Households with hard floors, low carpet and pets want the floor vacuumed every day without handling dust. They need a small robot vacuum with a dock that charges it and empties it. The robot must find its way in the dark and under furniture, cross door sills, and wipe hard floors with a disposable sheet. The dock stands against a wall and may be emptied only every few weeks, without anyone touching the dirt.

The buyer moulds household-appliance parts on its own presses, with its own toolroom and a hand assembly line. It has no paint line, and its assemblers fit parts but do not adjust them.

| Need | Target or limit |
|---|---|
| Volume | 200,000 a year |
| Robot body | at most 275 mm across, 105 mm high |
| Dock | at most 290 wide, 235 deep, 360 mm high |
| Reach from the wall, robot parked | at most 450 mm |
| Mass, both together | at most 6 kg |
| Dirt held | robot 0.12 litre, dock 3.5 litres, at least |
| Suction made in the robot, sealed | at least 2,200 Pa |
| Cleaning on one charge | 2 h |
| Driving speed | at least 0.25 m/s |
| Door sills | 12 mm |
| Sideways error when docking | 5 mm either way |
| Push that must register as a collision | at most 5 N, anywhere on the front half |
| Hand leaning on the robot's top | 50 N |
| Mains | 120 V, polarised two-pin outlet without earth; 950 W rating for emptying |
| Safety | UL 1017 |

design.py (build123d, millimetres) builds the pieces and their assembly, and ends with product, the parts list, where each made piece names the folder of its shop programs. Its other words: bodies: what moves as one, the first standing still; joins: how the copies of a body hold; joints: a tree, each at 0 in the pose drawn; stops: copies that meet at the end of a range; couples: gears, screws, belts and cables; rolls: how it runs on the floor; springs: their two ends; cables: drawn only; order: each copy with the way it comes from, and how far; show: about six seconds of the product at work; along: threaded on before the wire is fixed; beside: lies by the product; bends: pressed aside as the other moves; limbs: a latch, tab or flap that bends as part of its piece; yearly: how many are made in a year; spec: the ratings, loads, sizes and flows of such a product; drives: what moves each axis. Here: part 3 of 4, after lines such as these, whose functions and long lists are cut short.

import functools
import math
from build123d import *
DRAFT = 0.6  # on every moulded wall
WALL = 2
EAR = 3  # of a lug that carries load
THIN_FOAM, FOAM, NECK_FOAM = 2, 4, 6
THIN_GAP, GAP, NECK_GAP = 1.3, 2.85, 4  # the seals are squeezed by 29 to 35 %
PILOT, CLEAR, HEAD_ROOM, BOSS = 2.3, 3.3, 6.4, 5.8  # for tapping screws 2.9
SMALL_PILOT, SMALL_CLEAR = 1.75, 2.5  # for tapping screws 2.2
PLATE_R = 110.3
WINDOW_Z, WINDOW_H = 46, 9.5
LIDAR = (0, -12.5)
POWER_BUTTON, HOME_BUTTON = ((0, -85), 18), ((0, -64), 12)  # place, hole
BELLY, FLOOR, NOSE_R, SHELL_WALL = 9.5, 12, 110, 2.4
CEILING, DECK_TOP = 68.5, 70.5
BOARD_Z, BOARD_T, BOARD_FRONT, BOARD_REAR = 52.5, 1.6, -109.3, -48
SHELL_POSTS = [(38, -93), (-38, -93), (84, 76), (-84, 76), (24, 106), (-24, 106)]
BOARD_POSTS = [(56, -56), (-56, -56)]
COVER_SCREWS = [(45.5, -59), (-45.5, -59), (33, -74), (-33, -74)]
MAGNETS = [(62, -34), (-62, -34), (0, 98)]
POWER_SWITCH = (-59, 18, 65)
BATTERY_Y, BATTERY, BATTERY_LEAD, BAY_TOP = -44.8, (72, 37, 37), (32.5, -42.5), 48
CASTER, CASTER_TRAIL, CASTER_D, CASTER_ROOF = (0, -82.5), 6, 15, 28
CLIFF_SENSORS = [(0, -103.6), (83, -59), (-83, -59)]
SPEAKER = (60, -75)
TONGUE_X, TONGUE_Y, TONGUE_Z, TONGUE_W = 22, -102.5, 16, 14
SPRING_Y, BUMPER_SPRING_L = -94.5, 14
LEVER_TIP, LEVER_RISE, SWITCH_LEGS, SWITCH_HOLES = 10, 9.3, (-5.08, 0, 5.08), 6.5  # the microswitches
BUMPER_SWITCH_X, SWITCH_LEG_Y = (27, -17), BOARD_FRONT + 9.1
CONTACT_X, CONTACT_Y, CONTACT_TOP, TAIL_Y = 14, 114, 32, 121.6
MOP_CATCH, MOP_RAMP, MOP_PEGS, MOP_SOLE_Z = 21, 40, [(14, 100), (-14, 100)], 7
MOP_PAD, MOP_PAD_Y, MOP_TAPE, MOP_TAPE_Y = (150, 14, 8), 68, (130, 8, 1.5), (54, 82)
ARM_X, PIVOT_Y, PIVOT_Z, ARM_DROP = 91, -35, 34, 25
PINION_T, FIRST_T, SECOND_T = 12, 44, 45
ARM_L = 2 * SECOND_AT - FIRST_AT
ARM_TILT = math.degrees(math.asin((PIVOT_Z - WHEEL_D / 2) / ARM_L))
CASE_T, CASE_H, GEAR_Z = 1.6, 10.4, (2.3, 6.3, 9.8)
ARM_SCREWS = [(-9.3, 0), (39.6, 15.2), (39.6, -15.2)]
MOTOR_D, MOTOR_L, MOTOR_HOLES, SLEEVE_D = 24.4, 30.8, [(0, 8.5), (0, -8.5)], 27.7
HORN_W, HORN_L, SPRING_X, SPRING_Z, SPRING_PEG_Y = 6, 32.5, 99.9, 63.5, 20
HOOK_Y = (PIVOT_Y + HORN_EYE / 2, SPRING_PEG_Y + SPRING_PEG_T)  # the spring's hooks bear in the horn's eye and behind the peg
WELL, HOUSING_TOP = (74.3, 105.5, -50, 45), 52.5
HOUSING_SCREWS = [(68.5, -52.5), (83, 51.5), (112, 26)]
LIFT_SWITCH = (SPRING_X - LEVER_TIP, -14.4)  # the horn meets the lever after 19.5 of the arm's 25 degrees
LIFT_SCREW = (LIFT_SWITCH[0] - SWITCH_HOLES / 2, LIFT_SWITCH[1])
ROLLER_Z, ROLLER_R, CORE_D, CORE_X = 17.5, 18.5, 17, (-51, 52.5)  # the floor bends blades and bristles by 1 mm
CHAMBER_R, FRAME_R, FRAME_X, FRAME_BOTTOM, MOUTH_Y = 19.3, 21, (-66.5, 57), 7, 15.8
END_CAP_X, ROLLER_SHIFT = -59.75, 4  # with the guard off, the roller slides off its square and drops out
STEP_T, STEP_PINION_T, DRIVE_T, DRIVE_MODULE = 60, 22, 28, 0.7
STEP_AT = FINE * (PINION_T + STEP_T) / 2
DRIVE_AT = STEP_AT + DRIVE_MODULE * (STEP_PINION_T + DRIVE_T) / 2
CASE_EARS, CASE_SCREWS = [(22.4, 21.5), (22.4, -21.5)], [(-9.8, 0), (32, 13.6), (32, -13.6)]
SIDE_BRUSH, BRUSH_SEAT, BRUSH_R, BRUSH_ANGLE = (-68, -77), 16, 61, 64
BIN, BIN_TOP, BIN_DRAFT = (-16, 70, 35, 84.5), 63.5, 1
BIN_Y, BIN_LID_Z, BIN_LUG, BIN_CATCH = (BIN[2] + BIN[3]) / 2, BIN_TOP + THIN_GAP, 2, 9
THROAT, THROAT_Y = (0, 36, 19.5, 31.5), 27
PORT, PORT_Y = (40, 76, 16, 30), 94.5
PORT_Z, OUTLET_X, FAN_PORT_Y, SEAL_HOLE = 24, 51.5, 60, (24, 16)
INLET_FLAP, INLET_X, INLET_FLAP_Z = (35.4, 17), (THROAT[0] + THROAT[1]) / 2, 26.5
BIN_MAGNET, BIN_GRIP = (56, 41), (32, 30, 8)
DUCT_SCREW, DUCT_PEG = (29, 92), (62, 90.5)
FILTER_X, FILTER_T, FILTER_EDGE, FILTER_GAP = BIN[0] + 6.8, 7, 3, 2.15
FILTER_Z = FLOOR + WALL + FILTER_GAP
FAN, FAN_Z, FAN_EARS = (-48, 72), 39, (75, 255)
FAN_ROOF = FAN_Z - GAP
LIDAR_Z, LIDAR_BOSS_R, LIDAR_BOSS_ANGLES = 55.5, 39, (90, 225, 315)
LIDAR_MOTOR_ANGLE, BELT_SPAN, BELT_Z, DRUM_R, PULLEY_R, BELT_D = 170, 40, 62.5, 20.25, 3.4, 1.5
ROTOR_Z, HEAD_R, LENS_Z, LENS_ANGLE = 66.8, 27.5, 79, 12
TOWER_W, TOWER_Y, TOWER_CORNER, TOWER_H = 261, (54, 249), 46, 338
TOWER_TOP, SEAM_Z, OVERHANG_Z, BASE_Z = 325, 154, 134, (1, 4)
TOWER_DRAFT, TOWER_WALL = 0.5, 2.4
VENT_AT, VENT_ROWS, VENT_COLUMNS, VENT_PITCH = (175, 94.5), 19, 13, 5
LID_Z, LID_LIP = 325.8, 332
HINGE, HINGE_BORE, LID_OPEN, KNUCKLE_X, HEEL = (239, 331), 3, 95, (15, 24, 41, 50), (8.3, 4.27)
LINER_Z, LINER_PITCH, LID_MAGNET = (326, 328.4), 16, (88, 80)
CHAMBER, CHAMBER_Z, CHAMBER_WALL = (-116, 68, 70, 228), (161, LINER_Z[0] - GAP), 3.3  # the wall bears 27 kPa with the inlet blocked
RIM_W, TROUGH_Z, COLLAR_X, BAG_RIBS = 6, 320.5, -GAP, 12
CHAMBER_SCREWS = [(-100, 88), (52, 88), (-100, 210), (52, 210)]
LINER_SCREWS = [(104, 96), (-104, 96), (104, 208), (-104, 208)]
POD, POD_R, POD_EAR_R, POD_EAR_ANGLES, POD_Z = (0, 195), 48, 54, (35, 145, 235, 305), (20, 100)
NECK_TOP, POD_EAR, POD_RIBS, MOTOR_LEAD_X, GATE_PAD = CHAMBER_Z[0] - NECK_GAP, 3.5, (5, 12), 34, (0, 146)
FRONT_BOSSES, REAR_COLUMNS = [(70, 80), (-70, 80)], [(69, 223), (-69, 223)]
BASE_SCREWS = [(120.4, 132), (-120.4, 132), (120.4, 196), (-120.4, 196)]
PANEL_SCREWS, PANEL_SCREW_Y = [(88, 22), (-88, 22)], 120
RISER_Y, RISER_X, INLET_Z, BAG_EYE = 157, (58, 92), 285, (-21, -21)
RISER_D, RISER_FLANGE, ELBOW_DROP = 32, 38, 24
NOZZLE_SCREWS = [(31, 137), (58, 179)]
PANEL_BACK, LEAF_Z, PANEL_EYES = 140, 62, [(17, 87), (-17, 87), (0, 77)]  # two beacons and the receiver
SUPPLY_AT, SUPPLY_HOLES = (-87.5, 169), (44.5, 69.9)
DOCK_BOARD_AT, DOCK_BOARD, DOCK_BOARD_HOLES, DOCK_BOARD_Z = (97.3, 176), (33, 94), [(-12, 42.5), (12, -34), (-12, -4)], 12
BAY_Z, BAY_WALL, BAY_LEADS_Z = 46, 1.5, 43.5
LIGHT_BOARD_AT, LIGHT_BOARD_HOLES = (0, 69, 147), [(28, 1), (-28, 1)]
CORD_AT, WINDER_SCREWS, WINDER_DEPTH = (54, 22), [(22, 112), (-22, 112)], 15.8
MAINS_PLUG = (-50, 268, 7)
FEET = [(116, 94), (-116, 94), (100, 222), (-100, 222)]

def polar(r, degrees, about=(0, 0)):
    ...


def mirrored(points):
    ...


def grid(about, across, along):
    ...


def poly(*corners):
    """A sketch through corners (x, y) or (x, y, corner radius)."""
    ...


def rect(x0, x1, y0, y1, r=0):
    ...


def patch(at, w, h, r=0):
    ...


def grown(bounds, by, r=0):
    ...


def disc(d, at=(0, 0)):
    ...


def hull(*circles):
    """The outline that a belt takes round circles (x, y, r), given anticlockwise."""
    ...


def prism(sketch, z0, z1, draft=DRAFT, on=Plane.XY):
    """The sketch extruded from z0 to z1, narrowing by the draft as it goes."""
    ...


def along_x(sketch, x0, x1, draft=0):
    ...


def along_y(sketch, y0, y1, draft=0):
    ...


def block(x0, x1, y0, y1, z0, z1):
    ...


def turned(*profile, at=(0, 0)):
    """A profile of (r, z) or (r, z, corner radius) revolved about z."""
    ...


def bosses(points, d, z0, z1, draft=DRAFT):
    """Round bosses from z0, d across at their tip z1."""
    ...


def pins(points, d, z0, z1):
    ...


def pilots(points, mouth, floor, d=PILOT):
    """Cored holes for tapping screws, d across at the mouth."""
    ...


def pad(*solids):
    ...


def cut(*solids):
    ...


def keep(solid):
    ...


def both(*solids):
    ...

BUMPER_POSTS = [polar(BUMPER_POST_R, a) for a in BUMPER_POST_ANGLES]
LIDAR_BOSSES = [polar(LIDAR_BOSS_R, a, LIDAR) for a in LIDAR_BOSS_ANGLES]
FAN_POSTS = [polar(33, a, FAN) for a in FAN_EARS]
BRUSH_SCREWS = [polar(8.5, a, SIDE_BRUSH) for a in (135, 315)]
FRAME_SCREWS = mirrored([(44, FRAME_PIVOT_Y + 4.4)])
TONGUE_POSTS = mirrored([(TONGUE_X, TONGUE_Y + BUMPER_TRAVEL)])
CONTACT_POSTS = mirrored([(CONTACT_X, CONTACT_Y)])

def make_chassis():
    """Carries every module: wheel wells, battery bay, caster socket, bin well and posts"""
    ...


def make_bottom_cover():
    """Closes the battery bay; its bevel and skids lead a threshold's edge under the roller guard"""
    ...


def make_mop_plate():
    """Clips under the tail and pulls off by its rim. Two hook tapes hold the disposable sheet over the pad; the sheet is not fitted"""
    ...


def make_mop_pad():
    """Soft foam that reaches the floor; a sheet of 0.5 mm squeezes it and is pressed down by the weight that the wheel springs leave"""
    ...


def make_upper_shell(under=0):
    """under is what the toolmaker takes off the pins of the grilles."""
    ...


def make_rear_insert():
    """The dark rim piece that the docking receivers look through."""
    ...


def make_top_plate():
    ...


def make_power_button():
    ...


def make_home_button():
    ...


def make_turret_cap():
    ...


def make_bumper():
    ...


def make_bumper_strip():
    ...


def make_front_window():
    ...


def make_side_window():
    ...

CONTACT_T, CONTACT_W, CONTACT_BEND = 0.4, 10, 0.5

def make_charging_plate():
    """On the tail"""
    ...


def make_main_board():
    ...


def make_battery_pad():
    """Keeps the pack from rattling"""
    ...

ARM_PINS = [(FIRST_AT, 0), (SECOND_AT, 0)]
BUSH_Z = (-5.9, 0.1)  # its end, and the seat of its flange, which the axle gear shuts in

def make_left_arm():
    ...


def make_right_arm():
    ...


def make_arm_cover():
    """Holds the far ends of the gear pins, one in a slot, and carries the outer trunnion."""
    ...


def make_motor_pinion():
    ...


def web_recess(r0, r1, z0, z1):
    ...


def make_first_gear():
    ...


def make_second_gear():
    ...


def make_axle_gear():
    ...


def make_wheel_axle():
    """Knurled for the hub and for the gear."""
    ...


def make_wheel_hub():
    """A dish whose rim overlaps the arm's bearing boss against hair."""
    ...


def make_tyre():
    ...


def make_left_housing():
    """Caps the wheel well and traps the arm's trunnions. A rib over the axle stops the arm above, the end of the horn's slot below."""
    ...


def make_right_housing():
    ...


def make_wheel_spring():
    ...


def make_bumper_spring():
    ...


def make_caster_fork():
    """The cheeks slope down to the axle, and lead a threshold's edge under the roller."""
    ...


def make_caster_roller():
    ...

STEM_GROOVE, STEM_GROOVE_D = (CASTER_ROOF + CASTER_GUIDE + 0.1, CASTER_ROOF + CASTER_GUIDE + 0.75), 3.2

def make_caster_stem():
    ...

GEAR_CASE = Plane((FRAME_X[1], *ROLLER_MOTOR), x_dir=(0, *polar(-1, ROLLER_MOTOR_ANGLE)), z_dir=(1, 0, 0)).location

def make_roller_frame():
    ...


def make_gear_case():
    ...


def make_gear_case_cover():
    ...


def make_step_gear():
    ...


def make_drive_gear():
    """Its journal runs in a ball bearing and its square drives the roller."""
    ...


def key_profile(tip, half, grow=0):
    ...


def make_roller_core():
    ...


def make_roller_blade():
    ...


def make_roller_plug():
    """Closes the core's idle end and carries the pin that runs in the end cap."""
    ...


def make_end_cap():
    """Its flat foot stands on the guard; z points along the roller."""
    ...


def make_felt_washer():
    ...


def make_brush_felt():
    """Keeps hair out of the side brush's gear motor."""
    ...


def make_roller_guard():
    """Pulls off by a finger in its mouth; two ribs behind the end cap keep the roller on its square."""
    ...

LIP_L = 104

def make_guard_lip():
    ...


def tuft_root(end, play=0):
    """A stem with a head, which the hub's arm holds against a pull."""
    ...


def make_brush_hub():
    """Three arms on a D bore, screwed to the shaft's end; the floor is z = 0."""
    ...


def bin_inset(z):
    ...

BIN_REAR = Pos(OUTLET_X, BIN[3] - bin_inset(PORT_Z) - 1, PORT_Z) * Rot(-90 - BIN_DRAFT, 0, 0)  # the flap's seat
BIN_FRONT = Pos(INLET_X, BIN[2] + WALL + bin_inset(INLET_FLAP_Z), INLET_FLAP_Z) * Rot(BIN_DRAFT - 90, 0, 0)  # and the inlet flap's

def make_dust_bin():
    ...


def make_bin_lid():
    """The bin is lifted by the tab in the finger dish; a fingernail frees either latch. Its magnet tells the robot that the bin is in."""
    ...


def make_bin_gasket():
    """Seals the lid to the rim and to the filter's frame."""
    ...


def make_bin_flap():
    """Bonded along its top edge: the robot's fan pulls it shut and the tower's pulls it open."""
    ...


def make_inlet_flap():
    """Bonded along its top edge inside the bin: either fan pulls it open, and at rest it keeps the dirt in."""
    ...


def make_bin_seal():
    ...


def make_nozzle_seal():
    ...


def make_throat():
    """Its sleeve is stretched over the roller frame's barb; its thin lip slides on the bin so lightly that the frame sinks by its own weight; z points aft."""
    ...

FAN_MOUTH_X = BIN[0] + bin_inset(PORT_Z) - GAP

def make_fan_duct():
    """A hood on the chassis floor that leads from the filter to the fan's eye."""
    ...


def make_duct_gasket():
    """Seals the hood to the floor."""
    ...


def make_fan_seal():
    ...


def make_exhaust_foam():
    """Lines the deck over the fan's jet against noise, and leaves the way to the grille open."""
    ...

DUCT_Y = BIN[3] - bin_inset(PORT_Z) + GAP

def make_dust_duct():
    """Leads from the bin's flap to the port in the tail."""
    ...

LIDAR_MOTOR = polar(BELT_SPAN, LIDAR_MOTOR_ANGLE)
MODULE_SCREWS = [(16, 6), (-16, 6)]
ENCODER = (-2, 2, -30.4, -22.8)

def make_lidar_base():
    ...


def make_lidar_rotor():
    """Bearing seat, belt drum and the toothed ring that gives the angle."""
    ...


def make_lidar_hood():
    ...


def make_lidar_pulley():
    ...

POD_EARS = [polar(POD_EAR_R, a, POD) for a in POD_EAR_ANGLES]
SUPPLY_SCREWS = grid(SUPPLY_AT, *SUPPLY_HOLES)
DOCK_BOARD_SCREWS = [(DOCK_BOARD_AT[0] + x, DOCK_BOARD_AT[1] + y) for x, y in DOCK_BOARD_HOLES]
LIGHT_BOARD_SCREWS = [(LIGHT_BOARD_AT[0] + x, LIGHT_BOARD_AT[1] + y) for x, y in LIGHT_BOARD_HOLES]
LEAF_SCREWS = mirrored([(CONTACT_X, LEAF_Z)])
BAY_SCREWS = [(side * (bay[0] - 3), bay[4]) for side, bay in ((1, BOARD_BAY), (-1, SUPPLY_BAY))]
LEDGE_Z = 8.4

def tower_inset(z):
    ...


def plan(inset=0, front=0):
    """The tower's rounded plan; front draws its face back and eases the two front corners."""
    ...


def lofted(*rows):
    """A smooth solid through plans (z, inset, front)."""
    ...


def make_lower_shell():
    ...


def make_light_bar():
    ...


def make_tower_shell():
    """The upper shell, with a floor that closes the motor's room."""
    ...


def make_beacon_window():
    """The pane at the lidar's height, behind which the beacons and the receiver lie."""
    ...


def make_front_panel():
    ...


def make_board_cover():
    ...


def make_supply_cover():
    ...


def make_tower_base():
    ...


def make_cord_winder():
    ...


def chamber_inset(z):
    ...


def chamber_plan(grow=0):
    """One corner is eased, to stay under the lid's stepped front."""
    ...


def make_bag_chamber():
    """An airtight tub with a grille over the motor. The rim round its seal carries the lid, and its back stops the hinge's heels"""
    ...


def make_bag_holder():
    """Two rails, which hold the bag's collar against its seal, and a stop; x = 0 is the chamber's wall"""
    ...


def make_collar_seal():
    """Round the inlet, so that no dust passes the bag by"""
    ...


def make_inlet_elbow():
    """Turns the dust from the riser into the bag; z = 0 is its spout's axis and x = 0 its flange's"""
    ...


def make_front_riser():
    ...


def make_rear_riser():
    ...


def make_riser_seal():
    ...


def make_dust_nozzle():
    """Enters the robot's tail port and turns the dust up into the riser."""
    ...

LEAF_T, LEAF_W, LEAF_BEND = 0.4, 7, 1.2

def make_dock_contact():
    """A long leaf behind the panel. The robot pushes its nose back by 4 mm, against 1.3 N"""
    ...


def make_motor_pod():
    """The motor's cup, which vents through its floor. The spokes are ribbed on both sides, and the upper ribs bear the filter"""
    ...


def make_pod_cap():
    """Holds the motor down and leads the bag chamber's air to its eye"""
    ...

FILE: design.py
def make_motor_filter():
    """Open-cell foam across the pod, which catches the brushes' carbon; the motor's leads pass through it"""
    with BuildPart() as foam:
        pad(web_recess(19, 43.4, 0, 6))
        cut(*pins(mirrored([(MOTOR_LEAD_X, 0)]), 3, -1, 7))
    return foam.part


def make_lower_mount():
    """Of 40 Shore A. The motor's tail stretches its bore and squeezes its floor by an eighth"""
    with BuildPart() as cup:
        pad(turned((6, 0), (19, 0), (19.1, 14), (13.7, 14), (13.7, 6.6), (6, 6.6)))
    return cup.part


def make_upper_mount():
    """Of 40 Shore A. Its bead, squeezed by a sixth, seals the motor's fan cover to the cap"""
    with BuildPart() as ring:
        pad(turned((31, 3.4), (38.6, 3.4), (39.4, 5.3), (40.6, 5.3), (41.4, 3.4), (45.5, 3.4), (45.6, -9), (43, -9), (43, 0), (31, 0)))
    return ring.part


def make_neck_seal():
    with BuildPart() as seal:
        pad(web_recess(25, 32, 0, NECK_FOAM))
    return seal.part


def make_inlet_filter():
    with BuildPart() as foam:
        pad(web_recess(1.8, 29.5, 0, 6))
    return foam.part


def make_vent_foam():
    with BuildPart() as foam:
        pad(prism(patch((0, 0), 66, 84, 3), 0, 8, 0))
    return foam.part


def crown(inset, z0, z1):
    """The lid's shallow dome, from its edge at z0 to its flat at z1."""
    return lofted(*((z0 + (z1 - z0) * math.sin(math.radians(a)) / math.sin(math.radians(80)), inset + 30 * (1 - math.cos(math.radians(a)))) for a in range(10, 81, 10)))


def skirt_plan(wall=0):
    return (plan(1.4 + wall) & rect(wall - 134, 134 - wall, TOWER_Y[0] + 6.2 + wall, 260, 40 - wall)).face()


def lid_room():
    return [prism(skirt_plan(2.4), LID_Z - 1, 333), lid_vault()]


def lid_vault(drop=0):
    rows = [(333, 4.2, 5), (334.5, 10, 0), (TOWER_H - 2.3, 24, 0)]
    return Solid.make_loft([(Pos(0, 0, z - drop) * plan(*sizes)).outer_wire() for z, *sizes in rows], ruled=True)


def hinge_notches():
    """The skirt is shorter behind the hinge, and open for the knuckles and the way of their pins"""
    y, top = HINGE[0], LID_LIP + 0.7
    shorter = along_x(poly((y - 7, LID_Z - 1), (260, LID_Z - 1), (260, LID_Z + 1.5), (y, LID_Z + 1.5)), -140, 140)
    return [shorter, *both(prism(rect(KNUCKLE_X[0] - 0.6, KNUCKLE_X[3] + 0.6, y, 252), LID_Z - 1, top), prism(rect(90, 130, y - 1.8, y + 1.8), LID_Z - 1, top))]


def make_lid():
    """A crowned lid whose skirt steps back along the front, for the fingers."""
    with BuildPart() as lid:
        pad(prism(plan(1.3), LID_LIP, 334.1, 1), crown(1.2, 333.2, TOWER_H))
        pad(prism(skirt_plan(), LID_LIP, LID_Z, 1))
        cut(*lid_room(), *hinge_notches())
        pad(*bosses(LINER_SCREWS, BOSS, TOWER_H - 2, LINER_Z[1]))
        cut(*pilots(LINER_SCREWS, LINER_Z[1], TOWER_H - 1.9))
    return lid.part


def make_lid_liner():
    """Ribbed against the vacuum; it carries the seal, a magnet and two knuckles whose heels stop the lid"""
    y, z = HINGE
    low, top = LINER_Z
    outline = (plan(4.2, 5) & rect(-140, 140, 0, y - 4)).face()
    x0, x1 = KNUCKLE_X[1] + 0.3, KNUCKLE_X[2] - 0.3
    with BuildPart() as liner:
        lines = [rect(x - 0.8, x + 0.8, 50, 250) for x in range(-112, 113, LINER_PITCH)] + [rect(-130, 130, r - 0.8, r + 0.8) for r in range(72, 233, LINER_PITCH)]
        lines += [rect(x - 0.9, x + 0.9, 200, 250) for x in (x0 + 0.9, x1 - 0.9, -x0 - 0.9, -x1 + 0.9)]
        pad(*(prism(line, top, TOWER_H - 2.6) for line in lines))
        keep((prism(plan(4.2, 5), top, 332.7, 0) + lid_vault(0.3)) & prism(plan(7, 3), top, TOWER_H) & prism(outline, top, TOWER_H))
        pad(prism(outline, low, top, 0), *pins([LID_MAGNET], 9.4, top, top + 2.2))
        knuckle = poly((y - 4.2, low), (y - 4, low), (y, z - HEEL[1]), (y + HEEL[0], z - HEEL[1]), (y + HEEL[0], top), (y + HEEL[0] - 0.1, z + 1.3), (y + 5.9, z + 1.3), (y + 5.5, z + 1.8), (y, z + 3.2), (y - 4.1, z + 3.2), (y - 4.2, top))
        pad(*both(along_x(knuckle, 0, 60) & (prism(rect(x0, x1, 220, 260), top, 335) + prism(rect(x0, x1, 220, 260), top, low, 0))))
        cut(along_x(disc(HINGE_BORE, HINGE), -70, 70), *pins(LINER_SCREWS, CLEAR, 300, 335), *pins([LID_MAGNET], 6.1, low, low + 3))
    return liner.part


HINGE_PIN = [(0, 0), (1.2, 0), (1.45, 0.4), (1.45, 27.4), (1.54, 27.8), (1.54, 34.7), (1.3, 35), (0, 35)]


def make_hinge_pin():
    """A plain shank for the lid to turn on, and a knurl for the outer knuckle"""
    with BuildPart() as pin:
        pad(turned(*HINGE_PIN))
    return pin.part


def make_lid_seal():
    """It runs round the bag chamber's mouth"""
    with BuildPart() as seal:
        pad(prism((chamber_plan(3.5) - chamber_plan()).face(), 0, FOAM, 0))
    return seal.part


def make_dock_board():
    """Fuse, motor relay and charging switch"""
    with BuildPart() as board:
        pad(prism(patch((0, 0), *DOCK_BOARD), 0, BOARD_T, 0))
        cut(*pins(DOCK_BOARD_HOLES, 3.2, -1, 3))
    return board.part


DOCK_PLUGS = {"mains": (3, 41), "supply": (-7, 29), "motor": (-7, 18), "24 V": (-10.5, -12), "contacts": (-10.5, -21), "beacons": (-8.3, -33.5), "light": (-11, -41.5), "bag": (-2, -41.5)}
LIGHT_BOARD, LIGHT_PLUG = (-40, 40, -10, 5), (0, 1.5)


def make_light_board():
    """Its lamps look down into the light bar"""
    with BuildPart() as board:
        pad(prism(rect(*LIGHT_BOARD), 0, BOARD_T, 0))
        cut(*pins(LIGHT_BOARD_HOLES, 3.2, -1, 3))
    return board.part




def simple(*solids, less=()):
    with BuildPart() as part:
        pad(*solids)
        if less:
            cut(*less)
    return part.part


def ring(bore, outside, z0, z1):
    return web_recess(bore / 2, outside / 2, z0, z1)


def pan_screw(d, length, head_d, head_h, point):
    """The origin lies under the head; a cross recess, and a point of that length."""
    body = turned((0, -length), (d * (0.1 if point > 1 else 0.38), -length), (d / 2, point - length), (d / 2, 0), (head_d / 2, 0), (head_d / 2, head_h, head_h * 0.55), (0, head_h))
    return simple(body, less=[block(-a, a, -b, b, head_h * 0.45, head_h + 1) for a, b in ((d / 2, d / 9), (d / 9, d / 2))])


@functools.cache
def make_screw(length=9.5):
    return pan_screw(2.9, length, 5.5, 2.4, 2.3)


@functools.cache
def make_small_screw():
    return pan_screw(2.2, 6.5, 4.2, 1.8, 1.8)


@functools.cache
def make_motor_screw():
    return pan_screw(2, 4, 4, 1.6, 0.25)


def make_switch_screw():
    return pan_screw(1.9, 10, 3.6, 1.6, 1.5)


def make_brush_screw():
    return pan_screw(2, 5, 4, 1.6, 0.25)


def make_gear_motor_screw():
    return pan_screw(3, 5, 5.6, 2.4, 0.35)


@functools.cache
def make_flange_screw():
    return simple(make_screw(6.5), ring(2, 8, 0, 0.7))


def dowel(d, length):
    return simple(turned((0, 0), (d / 2 - 0.2, 0), (d / 2, 0.2), (d / 2, length - 0.2), (d / 2 - 0.2, length), (0, length)))


def bearing_ring(bore, outside, width, inner):
    split = bore + (outside - bore) * 0.325
    return simple(ring(bore, split, 0, width) if inner else ring(split + 0.1, outside, 0, width))


def make_axle_bush():
    """The flange's underside is z = 0."""
    return simple(turned((2.2, 2), (5.8, 2), (6, 1.8), (6, 0), (4, 0), (4, -5.8), (3.8, -6), (2.2, -6), (2, -5.8), (2, 1.8)))


def spring_pin(d, wall, length):
    """Drawn closed to its hole; it is 0.4 to 0.5 larger when free."""
    tube = turned((d / 2 - wall, 0), (d / 2 - wall / 2, 0), (d / 2, wall), (d / 2, length - wall), (d / 2 - wall / 2, length), (d / 2 - wall, length))
    return simple(tube, less=[block(-d, 0, -0.06 * d, 0.06 * d, -1, length + 1)])


def make_e_clip():
    return simple(ring(3.2, 7, 0, 0.6), less=[prism(poly((0, 1.35), (5, 2.6), (5, -2.6), (0, -1.35)), -1, 1, 0)])


def motor_can(length, boss=6.2):
    """A brushed motor's front is z = 0; two M2 holes lie 17 apart, and two solder tags behind."""
    can = turned((0, -length), (MOTOR_D / 2, -length, 0.6), (MOTOR_D / 2, 0, 0.8), (boss / 2, 0), (boss / 2, 1.2), (0, 1.2))
    return simple(can, *(block(x - 0.2, x + 0.2, -1, 1, -length - 2.5, -length) for x in (9, -9)), less=[*pins([(0, 0)], 2.04, -length - 1, 2), *pins(MOTOR_HOLES, 2, -3, 1)])


def make_wheel_motor():
    """With the Hall board on its tags."""
    z = -MOTOR_L - 2.5
    return simple(motor_can(MOTOR_L), ring(4, 23, z - 1, z), block(-5, 5, 7.4, 11, z - 4.4, z - 1), block(-2, 2, -8.6, -7, z - 3.6, z - 1))


def make_wheel_motor_shaft():
    """With the encoder's eight-pole magnet."""
    return simple(*pins([(0, 0)], 2, -MOTOR_L - 6.5, 10), ring(1, 12, -MOTOR_L - 6.2, -MOTOR_L - 4.2))


def make_brush_motor():
    """A 25 mm spur gear motor; two M3 holes lie 17 apart."""
    case = turned((0, -35), (MOTOR_D / 2, -35, 0.6), (MOTOR_D / 2, -17), (12.5, -17), (12.5, 0, 0.4), (3.5, 0), (3.5, 2.5), (0, 2.5))
    return simple(case, *(block(x - 0.2, x + 0.2, -1, 1, -37.5, -35) for x in (9, -9)), less=[*pins([(0, 0)], 4.04, -8, 3), *pins(MOTOR_HOLES, 3, -4, 1)])


def make_brush_motor_shaft():
    return simple(*pins([(0, 0)], 4, -8, 10), less=[block(1.5, 3, -3, 3, 3, 11), *pins([(0, 0)], 2, 5, 11)])


def make_bristle_tuft():
    rows = [(24.9, 5.3, 2, 1.3), (32, 4.1, 2.2, 1.5), (42, 1.9, 3, 1.5), (52, 0.87, 4, 1.5), (BRUSH_R, 0.78, 5, 1.5)]
    fan = Solid.make_loft([Plane.YZ.offset(x) * patch((0, z), w, h, 0.6).outer_wire() for x, z, w, h in rows])
    return simple(fan, prism(tuft_root(25), 4.65, 6, 0))


def make_bristle_strip():
    return simple(prism(key_profile(ROLLER_R, 1.1), 0, CORE_X[1] - CORE_X[0], 0))


def make_fan():
    """A flat blower: the eye looks down from z = 0 and the outlet points to -x."""
    ears = [polar(33, a) for a in FAN_EARS]
    scroll = [turned((0, 0), (29, 0, 2), (29, 20, 3), (15, 20), (15, 26, 1), (0, 26)), prism(rect(-34, 0, -23, -5), 1, 19, 0)]
    feet = [prism(hull((*polar(26, a), 5), (*p, 3.8)), 0, 2, 0) for a, p in zip(FAN_EARS, ears)] + pins(ears, 7.6, -2, 0)
    return simple(*scroll, *feet, less=[*pins([(0, 0)], 54, 1.6, 18), *pins([(0, 0)], 28, -1, 2), block(-35, 0, -21.4, -6.6, 2.6, 17.4), *pins([(0, 0)], 3.04, 17, 24), *pins(ears, CLEAR, -3, 3)])


def impeller(d, eye, z0, z1, blades):
    """A back plate on top and swept blades under it."""
    vane = Face(Wire([Edge.make_three_point_arc(polar(eye / 2, 0), polar((eye + d) / 4, 24), polar(d / 2, 42)), Edge.make_line(polar(d / 2, 42), polar(d / 2, 45)), Edge.make_three_point_arc(polar(d / 2, 45), polar((eye + d) / 4, 28), polar(eye / 2, 5)), Edge.make_line(polar(eye / 2, 5), polar(eye / 2, 0))]))
    return [*pins([(0, 0)], d + 0.4, z1 - 1, z1), *(Rot(0, 0, 360 * k / blades) * prism(vane, z0, z1 - 0.5, 0) for k in range(blades))]


def make_fan_impeller():
    return simple(*impeller(48, 24, 3, 16.5, 9), *pins([(0, 0)], 3, 16, 24))


def make_vacuum_motor():
    """A through-flow universal motor; z = 0 is its tail and the eye looks up."""
    shell = turned((0, 0), (14, 0, 1), (14, 11), (31, 14, 3), (31, 62), (43, 64, 2), (43, 91.6, 1.5), (17, 91.6), (17, 93), (0, 93))
    brushes = [block(x - 6, x + 6, -6, 6, 16, 27) for x in (33, -33)]
    rooms = [*pins([(0, 0)], 83, 67, 90), *pins([(0, 0)], 31, 89, 95), *pins([(0, 0)], 40, 16, 61), *pins([(0, 0)], 8.04, 3, 68), block(-9, 9, -40, 40, 17, 28)]
    return simple(shell, *brushes, less=rooms + pins([polar(25, 45 + 90 * k) for k in range(4)], 8, 20, 68))


def make_vacuum_rotor():
    return simple(*(Pos(0, 0, 158) * Rot(180, 0, 0) * s for s in impeller(76, 30, 70, 86, 9)), *pins([(0, 0)], 8, 3, 80), *pins([(0, 0)], 38, 32, 58), *pins([(0, 0)], 22, 17, 32))


def make_battery():
    """Four 18650 cells and their protection board in a sleeve; three sockets stand on that board, beyond the cells' ends."""
    length, w, h = BATTERY
    sockets = [prism(patch((BATTERY_LEAD[0], BATTERY_LEAD[1] - BATTERY_Y + y), 4.4, 0.8), h - 7.5, h + 1, 0) for y in (-4, 0, 4)]
    return simple(along_x(patch((0, h / 2), w, h, 9), -length / 2, length / 2), less=sockets)


def filter_outline(grow=0):
    """Seen along x: it tapers with the bin and ends level with its rim."""
    top = (BIN[3] - BIN[2]) / 2 - WALL - FILTER_GAP + grow
    foot = top - bin_inset(FILTER_Z)
    return poly((-foot, FILTER_Z - grow), (foot, FILTER_Z - grow), (top, BIN_TOP), (-top, BIN_TOP))


def make_filter():
    """A pleated pack in its frame; x is its thickness."""
    pleats = [poly((x, y - 1.7), (x + way * 5, y), (x, y + 1.7)) for x, way, first in ((-0.1, 1, -16), (FILTER_T + 0.1, -1, -14)) for y in range(first, 17, 4)]
    return simple(along_x(filter_outline(), 0, FILTER_T), less=[prism(pleat, FILTER_Z + 3, BIN_TOP - 3, 0) for pleat in pleats])


def make_filter_gasket():
    return simple(along_x((filter_outline(FILTER_EDGE) - filter_outline()).face(), 0, FILTER_T))


def make_battery_socket():
    """Snaps into the bay's roof, whose underside is z = 0; three blades reach 6.5 mm into the pack."""
    barbs = along_y(poly((-7.6, 2.05), (7.6, 2.05), (6.6, 4), (-6.6, 4)), -1.4, 1.4)
    return simple(prism(patch((0, 0), 13.8, 6.8, 2), 0, 4, 0), prism(patch((0, 0), 17, 7.4, 2), -1, 0, 0), barbs, *(block(x - 0.4, x + 0.4, -2, 2, -8, -1) for x in (-4, 0, 4)))


def make_coil():
    """On a small board, with the data link's diode in its eye."""
    return simple(*pins([(0, 0)], 14, 0, 0.5), ring(6, 14, 0.5, 2), turned((0, 0.5), (1.5, 0.5), (1.5, 2, 1), (0, 2)))


def lever_root():
    return block(-5.85, -5.6, 0.5, 5.55, 1.3, 4.5)


def switch_case(legs):
    """A 13 x 6 microswitch on its broad side; its lever lies at +y, and its legs point to -y or bend down."""
    pins_out = [block(x - 0.25, x + 0.25, -4.6, -1.5, 2.3, 3.5) for x in SWITCH_LEGS]
    bent = [block(x - 0.25, x + 0.25, -4.6, -3.6, -3, 3) for x in SWITCH_LEGS] if legs == "bent" else []
    return simple(block(-6.4, 6.4, -1.5, 5, 0, 5.8), block(-6.4, -3.6, 5, 5.3, 0, 5.8), *pins_out, *bent, less=[lever_root(), *pins(mirrored([(SWITCH_HOLES / 2, 0)]), 2, -1, 7)])


def make_switch_lever():
    return simple(prism(poly((-5.6, 5.3), (LEVER_TIP + 0.4, LEVER_RISE - 0.25), (LEVER_TIP + 0.4, LEVER_RISE), (-5.6, 5.55)), 1.3, 4.5, 0), lever_root())


def make_tact_switch():
    return simple(block(-3, 3, -3, 3, 0, 3.5), less=pins([(0, 0)], 3.6, 2.25, 4))


def make_rocker_switch():
    rocker = along_y(poly((-5, 1), (5, 1), (5, 4.2), (0, 2.6), (-5, 2.2)), -3, 3)
    return simple(block(-7.5, 7.5, -5.2, 5.2, 0, 1.5), rocker, block(-6.5, 6.5, -4.2, 4.2, -9, 0), *(block(x - 0.25, x + 0.25, -1.8, 1.8, -13, -9) for x in (2.5, -2.5)), along_y(poly((-6.4, -6), (6.4, -6), (7.1, -1.7), (-7.1, -1.7)), -2, 2))


def make_cliff_sensor():
    return simple(block(-7, 7, -3, 3, 0, 11), block(-3, 3, -1.8, 1.8, 11, 14), *(turned((0, -1.6), (1.8, -1.6, 1.4), (1.8, 0), (0, 0), at=(x, 0)) for x in (3.2, -3.2)))


def make_infrared_eye():
    """A receiver, wall sensor or beacon: it looks along +x, and z = 0 is its foot."""
    return simple(block(-3, 2, -4, 4, 0, 6), along_x(disc(4, (0, 3)), 2, 3))


def make_speaker():
    return simple(turned((0, 0.6), (8.4, 0.6), (8.4, 0), (10, 0), (10, 1.2), (7.3, 2.2), (5, 2.2), (5, 4), (0, 4)))


def make_range_finder():
    """A laser and a line sensor side by side, on one carrier."""
    barrels = [along_y(disc(d, (x, LENS_Z)), -4, -23) for x, d in ((-4.4, 5.6), (4.4, 6))]
    return simple(block(-13, 13, -8, 11, 70, 84), block(-19, 19, 3, 9, 74, 76), *barrels, less=pins(MODULE_SCREWS, SMALL_CLEAR, 70, 80))


def make_interrupter():
    """Snaps up into the base, whose top is z = 0, once the belt is on."""
    barbs = along_y(poly((-2.6, 0.05), (2.6, 0.05), (1.9, 2), (-1.9, 2)), -28, -25.2)
    return simple(block(*ENCODER, -1.8, 8.6), prism(grown(ENCODER, 1.2), -2.8, -1.8, 0), barbs, less=[block(-3, 3, -28, -25.2, 5.6, 9)])


def make_lidar_belt():
    section = Plane(origin=(*polar(DRUM_R + BELT_D / 2, 180), 0), z_dir=(0, 1, 0)) * disc(BELT_D)
    with BuildPart() as belt:
        sweep(section, hull((0, 0, DRUM_R + BELT_D / 2), (BELT_SPAN, 0, PULLEY_R + BELT_D / 2)).outer_wire())
    return belt.part


def make_supply():
    """Open-frame supply, 76.2 x 50.8: board, transformer, capacitors and plugs."""
    parts = [block(-11, 11, -10, 12, 1.6, 23), *pins([(-12, 22)], 16, 1.6, 25), *pins([(-8, -22), (4, -22)], 10, 1.6, 18), block(6, 18, 16, 27, 1.6, 15), block(-6, 6, 32, 37, 1.6, 11), block(-6, 6, -37, -32, 1.6, 11)]
    return simple(block(-25.4, 25.4, -38.1, 38.1, 0, 1.6), *parts, less=pins(grid((0, 0), *SUPPLY_HOLES), 3.2, -1, 3))


BAG_WALL_X = CHAMBER[1] - chamber_inset(INLET_Z)


def make_dust_bag():
    def pillow(inset):
        solid = block(-112 + inset, BAG_WALL_X - 8 - inset, 74 + inset, 224 - inset, CHAMBER_Z[0] + CHAMBER_WALL + BAG_RIBS + 0.2 + inset, 321 - inset)
        return solid.fillet(28 - inset, solid.edges().filter_by(Axis.Z)).solid()

    return simple(pillow(0), less=[pillow(0.5), along_x(disc(27, (RISER_Y, INLET_Z)), 50, 70)])


def make_bag_collar():
    """Slides down the holder's rails; x = 0 is the chamber's wall."""
    return simple(along_x(rect(-30, 30, -30, 32, 3), COLLAR_X - 2.2, COLLAR_X), along_x(disc(44), -8, COLLAR_X), less=[along_x(disc(25), -10, 1)])


def make_cord_bush():
    body = turned((0, -9), (4.6, -9), (6, -2.5), (5.45, -2.5), (5.45, 0), (7, 0), (7, 6, 0.8), (0, 6))
    return simple(body, less=[prism(patch((0, 0), 7.2, 3.8, 1.8), -10, 7, 0), block(-8, 8, 4.9, 8, -10, 0), block(-8, 8, -8, -4.9, -10, 0)])


def make_mains_plug():
    """NEMA 1-15P: blades 12.7 apart, pointing to -z."""
    grip = Solid.make_loft([(Pos(0, 0, z) * patch((0, 0), w, h, h * 0.3)).outer_wire() for z, w, h in ((0, 23, 14), (5, 23, 14), (20, 14, 8.6), (35, 9.6, 6))], ruled=True)
    return simple(grip, *(block(x - 0.76, x + 0.76, -w / 2, w / 2, -16.7, 0) for x, w in ((-6.35, 7.94), (6.35, 6.35))))


# Places

ARMS = [Plane((side * ARM_X, PIVOT_Y, PIVOT_Z), x_dir=(0, *polar(1, -ARM_TILT)), z_dir=(side, 0, 0)).location for side in (1, -1)]
HEAD = Pos(*LIDAR) * Rot(0, 0, LENS_ANGLE)
LIDAR_MOTOR_AT = Pos(*LIDAR) * Pos(*LIDAR_MOTOR, LIDAR_Z) * Rot(0, 0, LIDAR_MOTOR_ANGLE)
BRUSH_MOTOR_AT = Pos(*SIDE_BRUSH, BRUSH_SEAT) * Rot(180, 0, 0)
BRUSH = Pos(*SIDE_BRUSH) * Rot(0, 0, BRUSH_ANGLE)
END_CAP = Plane((END_CAP_X, 0, ROLLER_Z), x_dir=(0, 1, 0), z_dir=(1, 0, 0)).location
BAG_WALL = Pos(BAG_WALL_X, RISER_Y, INLET_Z) * Rot(0, DRAFT, 0)
VACUUM_MOTOR = Pos(*POD, POD_Z[0] + 8)
LIFT_SWITCHES = [Pos(*LIFT_SWITCH, HOUSING_TOP + 5.8) * Rot(180, 0, 0), Pos(-LIFT_SWITCH[0], LIFT_SWITCH[1], HOUSING_TOP) * Rot(0, 0, 180)]
BUMPER_SWITCHES = [Pos(x, BOARD_FRONT + 5, BOARD_Z + BOARD_T) * Rot(0, 0, 180) for x in BUMPER_SWITCH_X]
LEAVES = [Pos(x, PANEL_BACK, z) * Rot(-90, 0, 0) for x, z in LEAF_SCREWS]
PANEL_EYE_PLACES = [Pos(x, PANEL_BACK + 2, z - 3) * Rot(0, 0, 270) for x, z in PANEL_EYES]
REAR_EYES = [Rot(0, 0, a) * Pos(PLATE_R + 0.5, 0, CEILING - 6) for a in (68, 112, 90)]
BIN_SENSOR = Pos(BIN_MAGNET[0], BIN[2] - 4.8, CEILING - 3)
BUTTONS = [POWER_BUTTON[0], HOME_BUTTON[0]]


def meshed(angle, teeth, mate_teeth):
    """How far a gear is turned to mesh with the one before it on the line of shafts."""
    return 180 + 180 / mate_teeth - angle * teeth / mate_teeth


FIRST_TURN = meshed(0, PINION_T, FIRST_T)
SECOND_TURN = meshed(FIRST_TURN, PINION_T, SECOND_T)
AXLE_TURN = meshed(SECOND_TURN, PINION_T, SECOND_T)
STEP_TURN = meshed(0, PINION_T, STEP_T)
DRIVE = GEAR_CASE * Pos(DRIVE_AT, 0) * Rot(0, 0, meshed(STEP_TURN, STEP_PINION_T, DRIVE_T) - 3 * 360 / DRIVE_T)
ROLLER = DRIVE * Pos(0, 0, CORE_X[0] - FRAME_X[1])


def on_arms(piece, points=((0, 0),), z=0, turn=0):
    return [arm * Pos(*p, z) * Rot(0, 0, turn) * piece for arm in ARMS for p in points]


def upright(piece, points, z, on=Location()):
    return [on * Pos(*p, z) * piece for p in points]


def inverted(piece, points, z):
    return [Pos(*p, z) * Rot(180, 0, 0) * piece for p in points]


def on_back(x, z):
    """A place on the tower's rear wall; z points out of it."""
    return Pos(x, TOWER_Y[1] - tower_inset(z), z) * Rot(-90 - TOWER_DRAFT, 0, 0)


if __name__ == "__main__":
    screw, long_screw, short_screw, small_screw = make_screw(), make_screw(13), make_screw(6.5), make_small_screw()
    gear_pin, hinge_pin, pinion, eye = dowel(2, 12), make_hinge_pin(), make_motor_pinion(), make_infrared_eye()
    magnet, bin_seal, blade, bristles, tuft = dowel(6, 3), make_bin_seal(), make_roller_blade(), make_bristle_strip(), make_bristle_tuft()
    wheel_spring, bumper_spring, charging_plate, dock_contact, vent_foam = make_wheel_spring(), make_bumper_spring(), make_charging_plate(), make_dock_contact(), make_vent_foam()
    lift_switch, bumper_switch, lever = switch_case("straight"), switch_case("bent"), make_switch_lever()
    assembly = Compound(children=[
        Location() * make_chassis(),  # Chassis-1
        Location() * make_bottom_cover(),  # Bottom cover-1
        Location() * make_mop_plate(),  # Mop plate-1
        Location() * make_mop_pad(),  # Mop pad-1
        *upright(simple(prism(patch((0, 0), *MOP_TAPE[:2]), 0, -MOP_TAPE[2], 0)), [(0, y) for y in MOP_TAPE_Y], MOP_SOLE_Z),  # Mop tape
        Location() * make_upper_shell(),  # Upper shell-1
        Location() * make_rear_insert(),  # Rear window-1
        Location() * make_top_plate(),  # Top plate-1
        Pos(*LIDAR) * make_turret_cap(),  # Turret cap-1
        Pos(*POWER_BUTTON[0]) * make_power_button(),  # Power button-1
        Pos(*HOME_BUTTON[0]) * make_home_button(),  # Home button-1
        *upright(make_tact_switch(), BUTTONS, BOARD_Z + BOARD_T),  # Tact switch
        *upright(simple(*pins([(0, 0)], 3.5, 2.5, 5)), BUTTONS, BOARD_Z + BOARD_T),  # Tact plunger
        *upright(magnet, MAGNETS, 64.5),  # Deck magnet
        *upright(magnet, MAGNETS, 67.7),  # Plate magnet
        *inverted(long_screw, SHELL_POSTS, BOARD_Z - 2.5),  # Shell screw
        *inverted(screw, COVER_SCREWS, 10.8),  # Cover screw
        Location() * make_bumper(),  # Bumper-1
        Location() * make_bumper_strip(),  # Bumper strip-1
        Location() * make_front_window(),  # Front window-1
        Location() * make_side_window(),  # Side window-1
        *inverted(small_screw, BUMPER_POSTS, TONGUE_Z),  # Bumper screw
        *upright(make_flange_screw(), TONGUE_POSTS, TONGUE_Z + 2.2),  # Guide screw
        *[Pos(side * TONGUE_X, SPRING_Y, FLOOR + 3) * Rot(-90, 0, 0) * bumper_spring for side in (1, -1)],  # Bumper spring
        *[place * bumper_switch for place in BUMPER_SWITCHES],  # Bumper switch
        *[place * lever for place in BUMPER_SWITCHES],  # Bumper switch lever
        ARMS[0] * make_left_arm(),  # Left arm-1
        ARMS[1] * make_right_arm(),  # Right arm-1
        *on_arms(make_arm_cover()),  # Arm cover

        *on_arms(small_screw, ARM_SCREWS, CASE_H + CASE_T),  # Arm screw
        *on_arms(make_wheel_motor()),  # Wheel motor
        *on_arms(make_wheel_motor_shaft()),  # Wheel motor shaft
        *on_arms(make_motor_screw(), MOTOR_HOLES, CASE_T),  # Motor screw
        *on_arms(pinion, z=GEAR_Z[0] - 0.3),  # Motor pinion
        *on_arms(gear_pin, ARM_PINS),  # Gear pin
        *on_arms(make_first_gear(), ARM_PINS[:1], turn=FIRST_TURN),  # First gear
        *on_arms(make_second_gear(), ARM_PINS[1:], turn=SECOND_TURN),  # Second gear
        *on_arms(make_axle_gear(), [(ARM_L, 0)], turn=AXLE_TURN),  # Axle gear
        *on_arms(make_wheel_axle(), [(ARM_L, 0)]),  # Wheel axle
        *on_arms(make_axle_bush(), [(ARM_L, 0)], BUSH_Z[1]),  # Axle bush
        *on_arms(make_wheel_hub(), [(ARM_L, 0)]),  # Wheel hub
        *on_arms(make_tyre(), [(ARM_L, 0)]),  # Tyre
        Location() * make_left_housing(),  # Left wheel housing-1
        Location() * make_right_housing(),  # Right wheel housing-1
        *upright(screw, mirrored(HOUSING_SCREWS), PIVOT_Z + EAR),  # Housing screw
        *[Pos(side * SPRING_X, HOOK_Y[0], SPRING_Z) * Rot(-90, 0, 0) * wheel_spring for side in (1, -1)],  # Wheel spring
        *[place * lift_switch for place in LIFT_SWITCHES],  # Lift switch
        *[place * lever for place in LIFT_SWITCHES],  # Lift switch lever
        *upright(make_switch_screw(), mirrored([LIFT_SCREW]), HOUSING_TOP + 5.8),  # Switch screw
        Pos(*CASTER) * make_caster_fork(),  # Caster fork-1
        Pos(*CASTER) * make_caster_stem(),  # Caster stem-1
        Pos(*CASTER, STEM_GROOVE[0] + 0.02) * make_e_clip(),  # Caster clip-1
        Pos(-8, CASTER[1] + CASTER_TRAIL, CASTER_D / 2) * Rot(0, 90, 0) * spring_pin(2, 0.4, 16),  # Caster pin-1
        Pos(0, CASTER[1] + CASTER_TRAIL, CASTER_D / 2) * Rot(0, 90, 0) * make_caster_roller(),  # Caster roller-1
        Location() * make_roller_frame(),  # Roller frame-1
        *upright(make_flange_screw(), FRAME_SCREWS, ROLLER_Z + 2.1),  # Trunnion screw
        GEAR_CASE * make_gear_case(),  # Gear case-1
        GEAR_CASE * make_gear_case_cover(),  # Gear case cover-1
        *upright(small_screw, CASE_SCREWS, CASE_H + CASE_T, GEAR_CASE),  # Case screw
        *upright(small_screw, CASE_EARS, CASE_T, GEAR_CASE),  # Frame screw
        GEAR_CASE * motor_can(MOTOR_L),  # Roller motor-1
        GEAR_CASE * simple(*pins([(0, 0)], 2, -MOTOR_L, 10)),  # Roller motor shaft-1
        *upright(make_motor_screw(), MOTOR_HOLES, CASE_T, GEAR_CASE),  # Motor screw
        GEAR_CASE * Pos(0, 0, 6) * pinion,  # Motor pinion-3
        GEAR_CASE * Pos(STEP_AT, 0) * gear_pin,  # Gear pin-5
        GEAR_CASE * Pos(STEP_AT, 0) * Rot(0, 0, STEP_TURN) * make_step_gear(),  # Step gear-1
        DRIVE * make_drive_gear(),  # Drive gear-1
        DRIVE * Pos(0, 0, -3) * bearing_ring(8, 16, 5, False),  # Drive bearing outer-1
        DRIVE * Pos(0, 0, -3) * bearing_ring(8, 16, 5, True),  # Drive bearing inner-1
        ROLLER * make_roller_core(),  # Roller core-1
        *[ROLLER * Rot(0, 0, 120 * k) * blade for k in range(3)],  # Roller blade
        *[ROLLER * Rot(0, 0, 120 * k + 60) * bristles for k in range(3)],  # Bristle strip
        ROLLER * make_roller_plug(),  # Roller plug-1
        ROLLER * Pos(0, 0, -8.5) * dowel(3, 16),  # Roller pin-1
        ROLLER * Pos(0, 0, -4.3) * make_felt_washer(),  # Felt washer-1
        END_CAP * make_end_cap(),  # End cap-1
        END_CAP * Pos(0, 0, 1) * bearing_ring(3, 7, 3, False),  # Idle bearing outer-1
        END_CAP * Pos(0, 0, 1) * bearing_ring(3, 7, 3, True),  # Idle bearing inner-1
        Location() * make_roller_guard(),  # Roller guard-1
        Plane((-LIP_L / 2, MOUTH_Y, FRAME_BOTTOM - WALL), x_dir=(0, 1, 0), z_dir=(1, 0, 0)).location * make_guard_lip(),  # Guard lip-1
        Pos(INLET_X, THROAT_Y, (THROAT[2] + THROAT[3]) / 2) * Rot(-90, 0, 0) * make_throat(),  # Throat-1
        BRUSH_MOTOR_AT * Rot(0, 0, 135) * make_brush_motor(),  # Side brush motor-1
        BRUSH * Pos(0, 0, BRUSH_SEAT) * Rot(180, 0, 0) * make_brush_motor_shaft(),  # Side brush shaft-1
        *inverted(make_gear_motor_screw(), BRUSH_SCREWS, BRUSH_SEAT - WALL),  # Gear motor screw
        BRUSH * make_brush_hub(),  # Side brush hub-1
        BRUSH * Pos(0, 0, 4.6) * Rot(180, 0, 0) * make_brush_screw(),  # Brush screw-1
        Pos(*SIDE_BRUSH, 12.6) * make_brush_felt(),  # Brush felt-1
        *[BRUSH * Rot(0, 0, 120 * k) * tuft for k in range(3)],  # Bristle tuft
        Location() * make_dust_bin(),  # Dust bin-1
        Location() * make_bin_lid(),  # Bin lid-1
        Pos(0, 0, BIN_LID_Z - THIN_FOAM) * make_bin_gasket(),  # Bin gasket-1
        BIN_REAR * make_bin_flap(),  # Bin flap-1
        BIN_FRONT * make_inlet_flap(),  # Inlet flap-1
        Pos(*BIN_MAGNET, BIN_LID_Z + 1.8) * magnet,  # Bin magnet-1
        BIN_SENSOR * simple(block(-4, 4, -2, 2, 0, 3)),  # Bin sensor-1
        Pos(FILTER_X, BIN_Y) * make_filter(),  # Filter-1
        Pos(FILTER_X, BIN_Y) * make_filter_gasket(),  # Filter gasket-1
        Pos(OUTLET_X, DUCT_Y, PORT_Z) * Rot(90, 0, 0) * bin_seal,  # Bin seal-1
        Pos(FAN_MOUTH_X, FAN_PORT_Y, PORT_Z) * Rot(90, 90, 0) * bin_seal,  # Bin seal-2
        Location() * make_dust_duct(),  # Dust duct-1
        Pos(*DUCT_SCREW, PORT_Z + 1) * screw,  # Duct screw-1
        Location() * make_fan_duct(),  # Fan duct-1
        Pos(0, 0, FLOOR + THIN_GAP - THIN_FOAM) * make_duct_gasket(),  # Duct gasket-1
        Pos(*FAN, FAN_ROOF) * make_fan_seal(),  # Fan seal-1
        Pos(*FAN, FAN_Z) * make_fan(),  # Suction fan-1
        Pos(*FAN, FAN_Z) * make_fan_impeller(),  # Fan impeller-1
        *upright(long_screw, FAN_POSTS, FAN_Z + 2),  # Fan screw
        Pos(FAN[0] - 39, FAN[1] - 26, CEILING - 6) * make_exhaust_foam(),  # Exhaust foam-1
        Pos(*LIDAR) * make_lidar_base(),  # Lidar base-1
        *inverted(screw, LIDAR_BOSSES, LIDAR_Z),  # Lidar screw
        Pos(*LIDAR, 60) * bearing_ring(15, 24, 5, True),  # Lidar bearing inner-1
        Pos(*LIDAR, 60) * bearing_ring(15, 24, 5, False),  # Lidar bearing outer-1
        HEAD * make_lidar_rotor(),  # Lidar rotor-1
        HEAD * make_lidar_hood(),  # Lidar hood-1
        HEAD * make_range_finder(),  # Lidar range finder-1
        *upright(small_screw, MODULE_SCREWS, 76, HEAD),  # Module screw
        Pos(*LIDAR, 65) * make_coil(),  # Fixed coil-1
        Pos(*LIDAR, 70) * Rot(180, 0, 0) * make_coil(),  # Turning coil-1
        Pos(*LIDAR, LIDAR_Z + 1.8) * make_interrupter(),  # Lidar encoder-1
        LIDAR_MOTOR_AT * motor_can(12.3, 6),  # Lidar motor-1
        LIDAR_MOTOR_AT * simple(*pins([(0, 0)], 2, -12.3, 9.5)),  # Lidar motor shaft-1
        *upright(make_motor_screw(), MOTOR_HOLES, 1.8, LIDAR_MOTOR_AT),  # Motor screw
        LIDAR_MOTOR_AT * Pos(0, 0, BELT_Z - LIDAR_Z) * make_lidar_pulley(),  # Lidar pulley-1
        Pos(*LIDAR, BELT_Z) * Rot(0, 0, LIDAR_MOTOR_ANGLE) * make_lidar_belt(),  # Lidar belt-1
        Pos(0, BATTERY_Y, BELLY) * make_battery(),  # Battery-1
        Pos(*BATTERY_LEAD, BAY_TOP) * Rot(0, 0, 90) * make_battery_socket(),  # Battery socket-1
        Pos(-18, BATTERY_Y, BAY_TOP - THIN_FOAM) * make_battery_pad(),  # Battery pad-1
        Pos(0, 0, BOARD_Z) * make_main_board(),  # Main board-1
        *upright(screw, BOARD_POSTS, BOARD_Z + BOARD_T),  # Board screw
        Pos(*POWER_SWITCH) * make_rocker_switch(),  # Power switch-1
        *upright(make_cliff_sensor(), CLIFF_SENSORS, FLOOR),  # Cliff sensor
        Pos(-95, WELL[2] - 5.8, WINDOW_Z - 3) * Rot(0, 0, 180) * eye,  # Wall sensor-1
        Pos(0, BOARD_FRONT + 3, BOARD_Z - 6) * Rot(0, 0, 270) * eye,  # Dock receiver-1
        *[place * eye for place in REAR_EYES[:2]],  # Dock receiver
        REAR_EYES[2] * eye,  # Dock emitter-1
        Pos(*SPEAKER, FLOOR) * make_speaker(),  # Speaker-1
        *[Pos(side * CONTACT_X, 0) * charging_plate for side in (1, -1)],  # Charging plate
        *upright(screw, CONTACT_POSTS, CONTACT_TOP + CONTACT_T),  # Plate screw
        Location() * make_tower_base(),  # Tower base-1
        *upright(simple(*pins([(0, 0)], 14, 0, BASE_Z[0])), FEET, 0),  # Tower foot
        Location() * make_lower_shell(),  # Tower lower shell-1
        *inverted(screw, BASE_SCREWS, LEDGE_Z - WALL),  # Base screw
        Location() * make_front_panel(),  # Front panel-1
        Location() * make_beacon_window(),  # Beacon window-1
        *[Pos(x, PANEL_SCREW_Y + 2.3, z) * Rot(-90, 0, 0) * screw for x, z in PANEL_SCREWS],  # Panel screw
        Location() * make_light_bar(),  # Light bar-1
        Pos(*LIGHT_BOARD_AT) * Pos(0, 0, BOARD_T) * Rot(0, 180, 0) * make_light_board(),  # Light board-1
        *upright(screw, LIGHT_BOARD_SCREWS, LIGHT_BOARD_AT[2] + BOARD_T),  # Light screw
        Location() * make_tower_shell(),  # Tower upper shell-1
        *upright(screw, FRONT_BOSSES + REAR_COLUMNS, SEAM_Z + TOWER_WALL),  # Tower screw
        Location() * make_bag_chamber(),  # Bag chamber-1
        *upright(screw, CHAMBER_SCREWS, CHAMBER_Z[0] + CHAMBER_WALL),  # Chamber screw
        BAG_WALL * make_bag_holder(),  # Bag holder-1
        BAG_WALL * Rot(0, -90, 0) * make_collar_seal(),  # Collar seal-1
        BAG_WALL * make_bag_collar(),  # Bag collar-1
        Location() * make_dust_bag(),  # Dust bag-1
        BAG_WALL * Pos(CHAMBER_WALL + 2, BAG_EYE[0], BAG_EYE[1] - 3) * Rot(0, 0, 180) * eye,  # Bag sensor-1
        Pos(RISER_X[1], RISER_Y, INLET_Z) * make_inlet_elbow(),  # Inlet elbow-1
        Pos(RISER_X[1], RISER_Y, INLET_Z - ELBOW_DROP - FOAM) * make_riser_seal(),  # Riser seal-1
        Location() * make_front_riser(),  # Front riser-1
        Location() * make_rear_riser(),  # Rear riser-1
        Location() * make_dust_nozzle(),  # Dust nozzle-1
        *upright(screw, NOZZLE_SCREWS, PORT_Z - 1 + EAR),  # Nozzle screw
        Pos(RISER_X[0], PORT_Y + GAP, PORT_Z - 1) * Rot(90, 0, 0) * make_nozzle_seal(),  # Nozzle seal-1
        *[place * dock_contact for place in LEAVES],  # Dock contact
        *[place * Pos(0, 0, LEAF_T) * short_screw for place in LEAVES],  # Contact screw
        *[place * eye for place in PANEL_EYE_PLACES[:2]],  # Beacon
        PANEL_EYE_PLACES[2] * eye,  # Tower receiver-1
        Pos(*POD) * make_motor_pod(),  # Motor pod-1
        Pos(*POD) * make_pod_cap(),  # Pod cap-1
        *upright(long_screw, POD_EARS, POD_Z[1] + POD_EAR),  # Pod screw
        Pos(*POD, POD_Z[0] + 2.2) * make_lower_mount(),  # Lower mount-1
        Pos(*POD, POD_Z[0] + POD_RIBS[1]) * make_motor_filter(),  # Motor filter-1
        VACUUM_MOTOR * Pos(0, 0, 91.6) * make_upper_mount(),  # Upper mount-1
        VACUUM_MOTOR * make_vacuum_motor(),  # Vacuum motor-1
        VACUUM_MOTOR * make_vacuum_rotor(),  # Vacuum rotor-1
        Pos(*POD, CHAMBER_Z[0] - NECK_FOAM) * make_neck_seal(),  # Neck seal-1
        Pos(*POD, CHAMBER_Z[0] + CHAMBER_WALL) * make_inlet_filter(),  # Inlet filter-1
        *[Pos(side * (TOWER_W / 2 - tower_inset(VENT_AT[1]) - TOWER_WALL), *VENT_AT) * Rot(0, side * TOWER_DRAFT, 0) * Rot(90, -side * 90, 0) * vent_foam for side in (1, -1)],  # Vent foam
        Pos(*SUPPLY_AT, DOCK_BOARD_Z) * make_supply(),  # Power supply-1
        *upright(screw, SUPPLY_SCREWS, DOCK_BOARD_Z + BOARD_T),  # Supply screw
        Pos(*DOCK_BOARD_AT, DOCK_BOARD_Z) * make_dock_board(),  # Dock board-1
        *upright(screw, DOCK_BOARD_SCREWS, DOCK_BOARD_Z + BOARD_T),  # Dock board screw
        Location() * make_board_cover(),  # Board cover-1
        Location() * make_supply_cover(),  # Supply cover-1
        *upright(screw, BAY_SCREWS, BAY_Z + 1.8),  # Bay screw
        on_back(0, WINDER_SCREWS[0][1]) * make_cord_winder(),  # Cord winder-1
        *[on_back(*p) * Pos(0, 0, -TOWER_WALL) * Rot(180, 0, 0) * screw for p in WINDER_SCREWS],  # Winder screw
        on_back(*CORD_AT) * make_cord_bush(),  # Cord bushing-1
        Pos(*MAINS_PLUG) * Rot(0, 90, 90) * make_mains_plug(),  # Mains plug-1
        Location() * make_lid(),  # Lid-1
        Location() * make_lid_liner(),  # Lid liner-1
        *inverted(screw, LINER_SCREWS, LINER_Z[0]),  # Liner screw
        Pos(0, 0, LINER_Z[0] - FOAM) * make_lid_seal(),  # Lid seal-1
        Pos(*LID_MAGNET, LINER_Z[0]) * magnet,  # Lid magnet-1
        Pos(*LID_MAGNET, LINER_Z[0] - 3) * magnet,  # Chamber magnet-1
        *[Pos(side * KNUCKLE_X[0], *HINGE) * Rot(0, side * 90, 0) * hinge_pin for side in (1, -1)],  # Hinge pin
    ])


# The product

WHITE, GREY, BLACK, TINTED = "#f4f4f2 plastic", "#b4b6b6 plastic", "#1c1c1e plastic", "#121214 plastic"
UP, DOWN, LEFT, RIGHT, AFT, AHEAD = [0, 0, 1], [0, 0, -1], [1, 0, 0], [-1, 0, 0], [0, 1, 0], [0, -1, 0]
SIDES = [(1, "left", 1), (2, "right", -1)]  # copy number, name, sign of x


def made(material, finish, *names, **more):
    return {name: {"folder": name.lower().replace(" ", "_"), "material": material, "finish": finish, **more} for name in names}


def bought(what, *names, **more):
    return {name: {"bought": what, **more} for name in names}


def unit(what, finish, material, **grams):
    return {name.replace("_", " "): {"bought": what, "finish": finish, "material": material, "grams": g} for name, g in grams.items()}


def tapped(pieces, d, pitch, depth):
    next(iter(pieces.values()))["threads"] = [{"male": False, "d": d, "pitch": pitch, "from": [*p, 0], "to": [*p, -depth]} for p in MOTOR_HOLES]
    return pieces


def each(name, last, first=1):
    return [f"{name}-{k}" for k in range(first, last + 1)]


def one(*names, n=1):
    return [f"{name}-{n}" for name in names]


def hinge(name, on, at, axis, **more):
    return {"name": name, "type": "hinge", "on": on, "moves": name, "at": list(at), "axis": axis, **more}


def slide(name, on, at, axis, travel, start=0, **more):
    return {"name": name, "type": "slide", "on": on, "moves": name, "at": list(at), "axis": axis, "range": [start, travel], **more}


def put(copies, way=UP, travel=100):
    return {"put": [copies] if isinstance(copies, str) else copies, "from": way, "travel": travel}


def group(name, first, *steps):
    return {"group": name, "steps": [{"put": [first] if isinstance(first, str) else first}, *steps]}


def joined(how, to, *copies):
    return [[copy, to, how] for copy in copies]


def point(place, x=0, y=0, z=0):
    return list((place * Pos(x, y, z)).position)


pieces = {
    **made("ABS", WHITE, "Chassis", "Bottom cover", "Upper shell", "Top plate", "Turret cap", "Bumper", "Left wheel housing", "Right wheel housing"),
    **made("ABS", WHITE, "Roller frame", "Dust duct", "Fan duct", "Cord winder", "Lid", "Lid liner", "Bag chamber", "Bag holder", "Inlet elbow", "Front riser", "Rear riser"),
    **made("ABS V0", WHITE, "Tower base", "Tower lower shell", "Tower upper shell", "Board cover", "Supply cover"),
    **made("PC", WHITE, "Power button", "Home button"),  # a diffusing grade
    **made("ABS", GREY, "Bumper strip", "Roller guard", "End cap", "Roller core", "Roller plug"),
    **made("ABS", "#77797b plastic", "Mop plate"),
    **made("PA6-GF30", BLACK, "Left arm", "Right arm"),
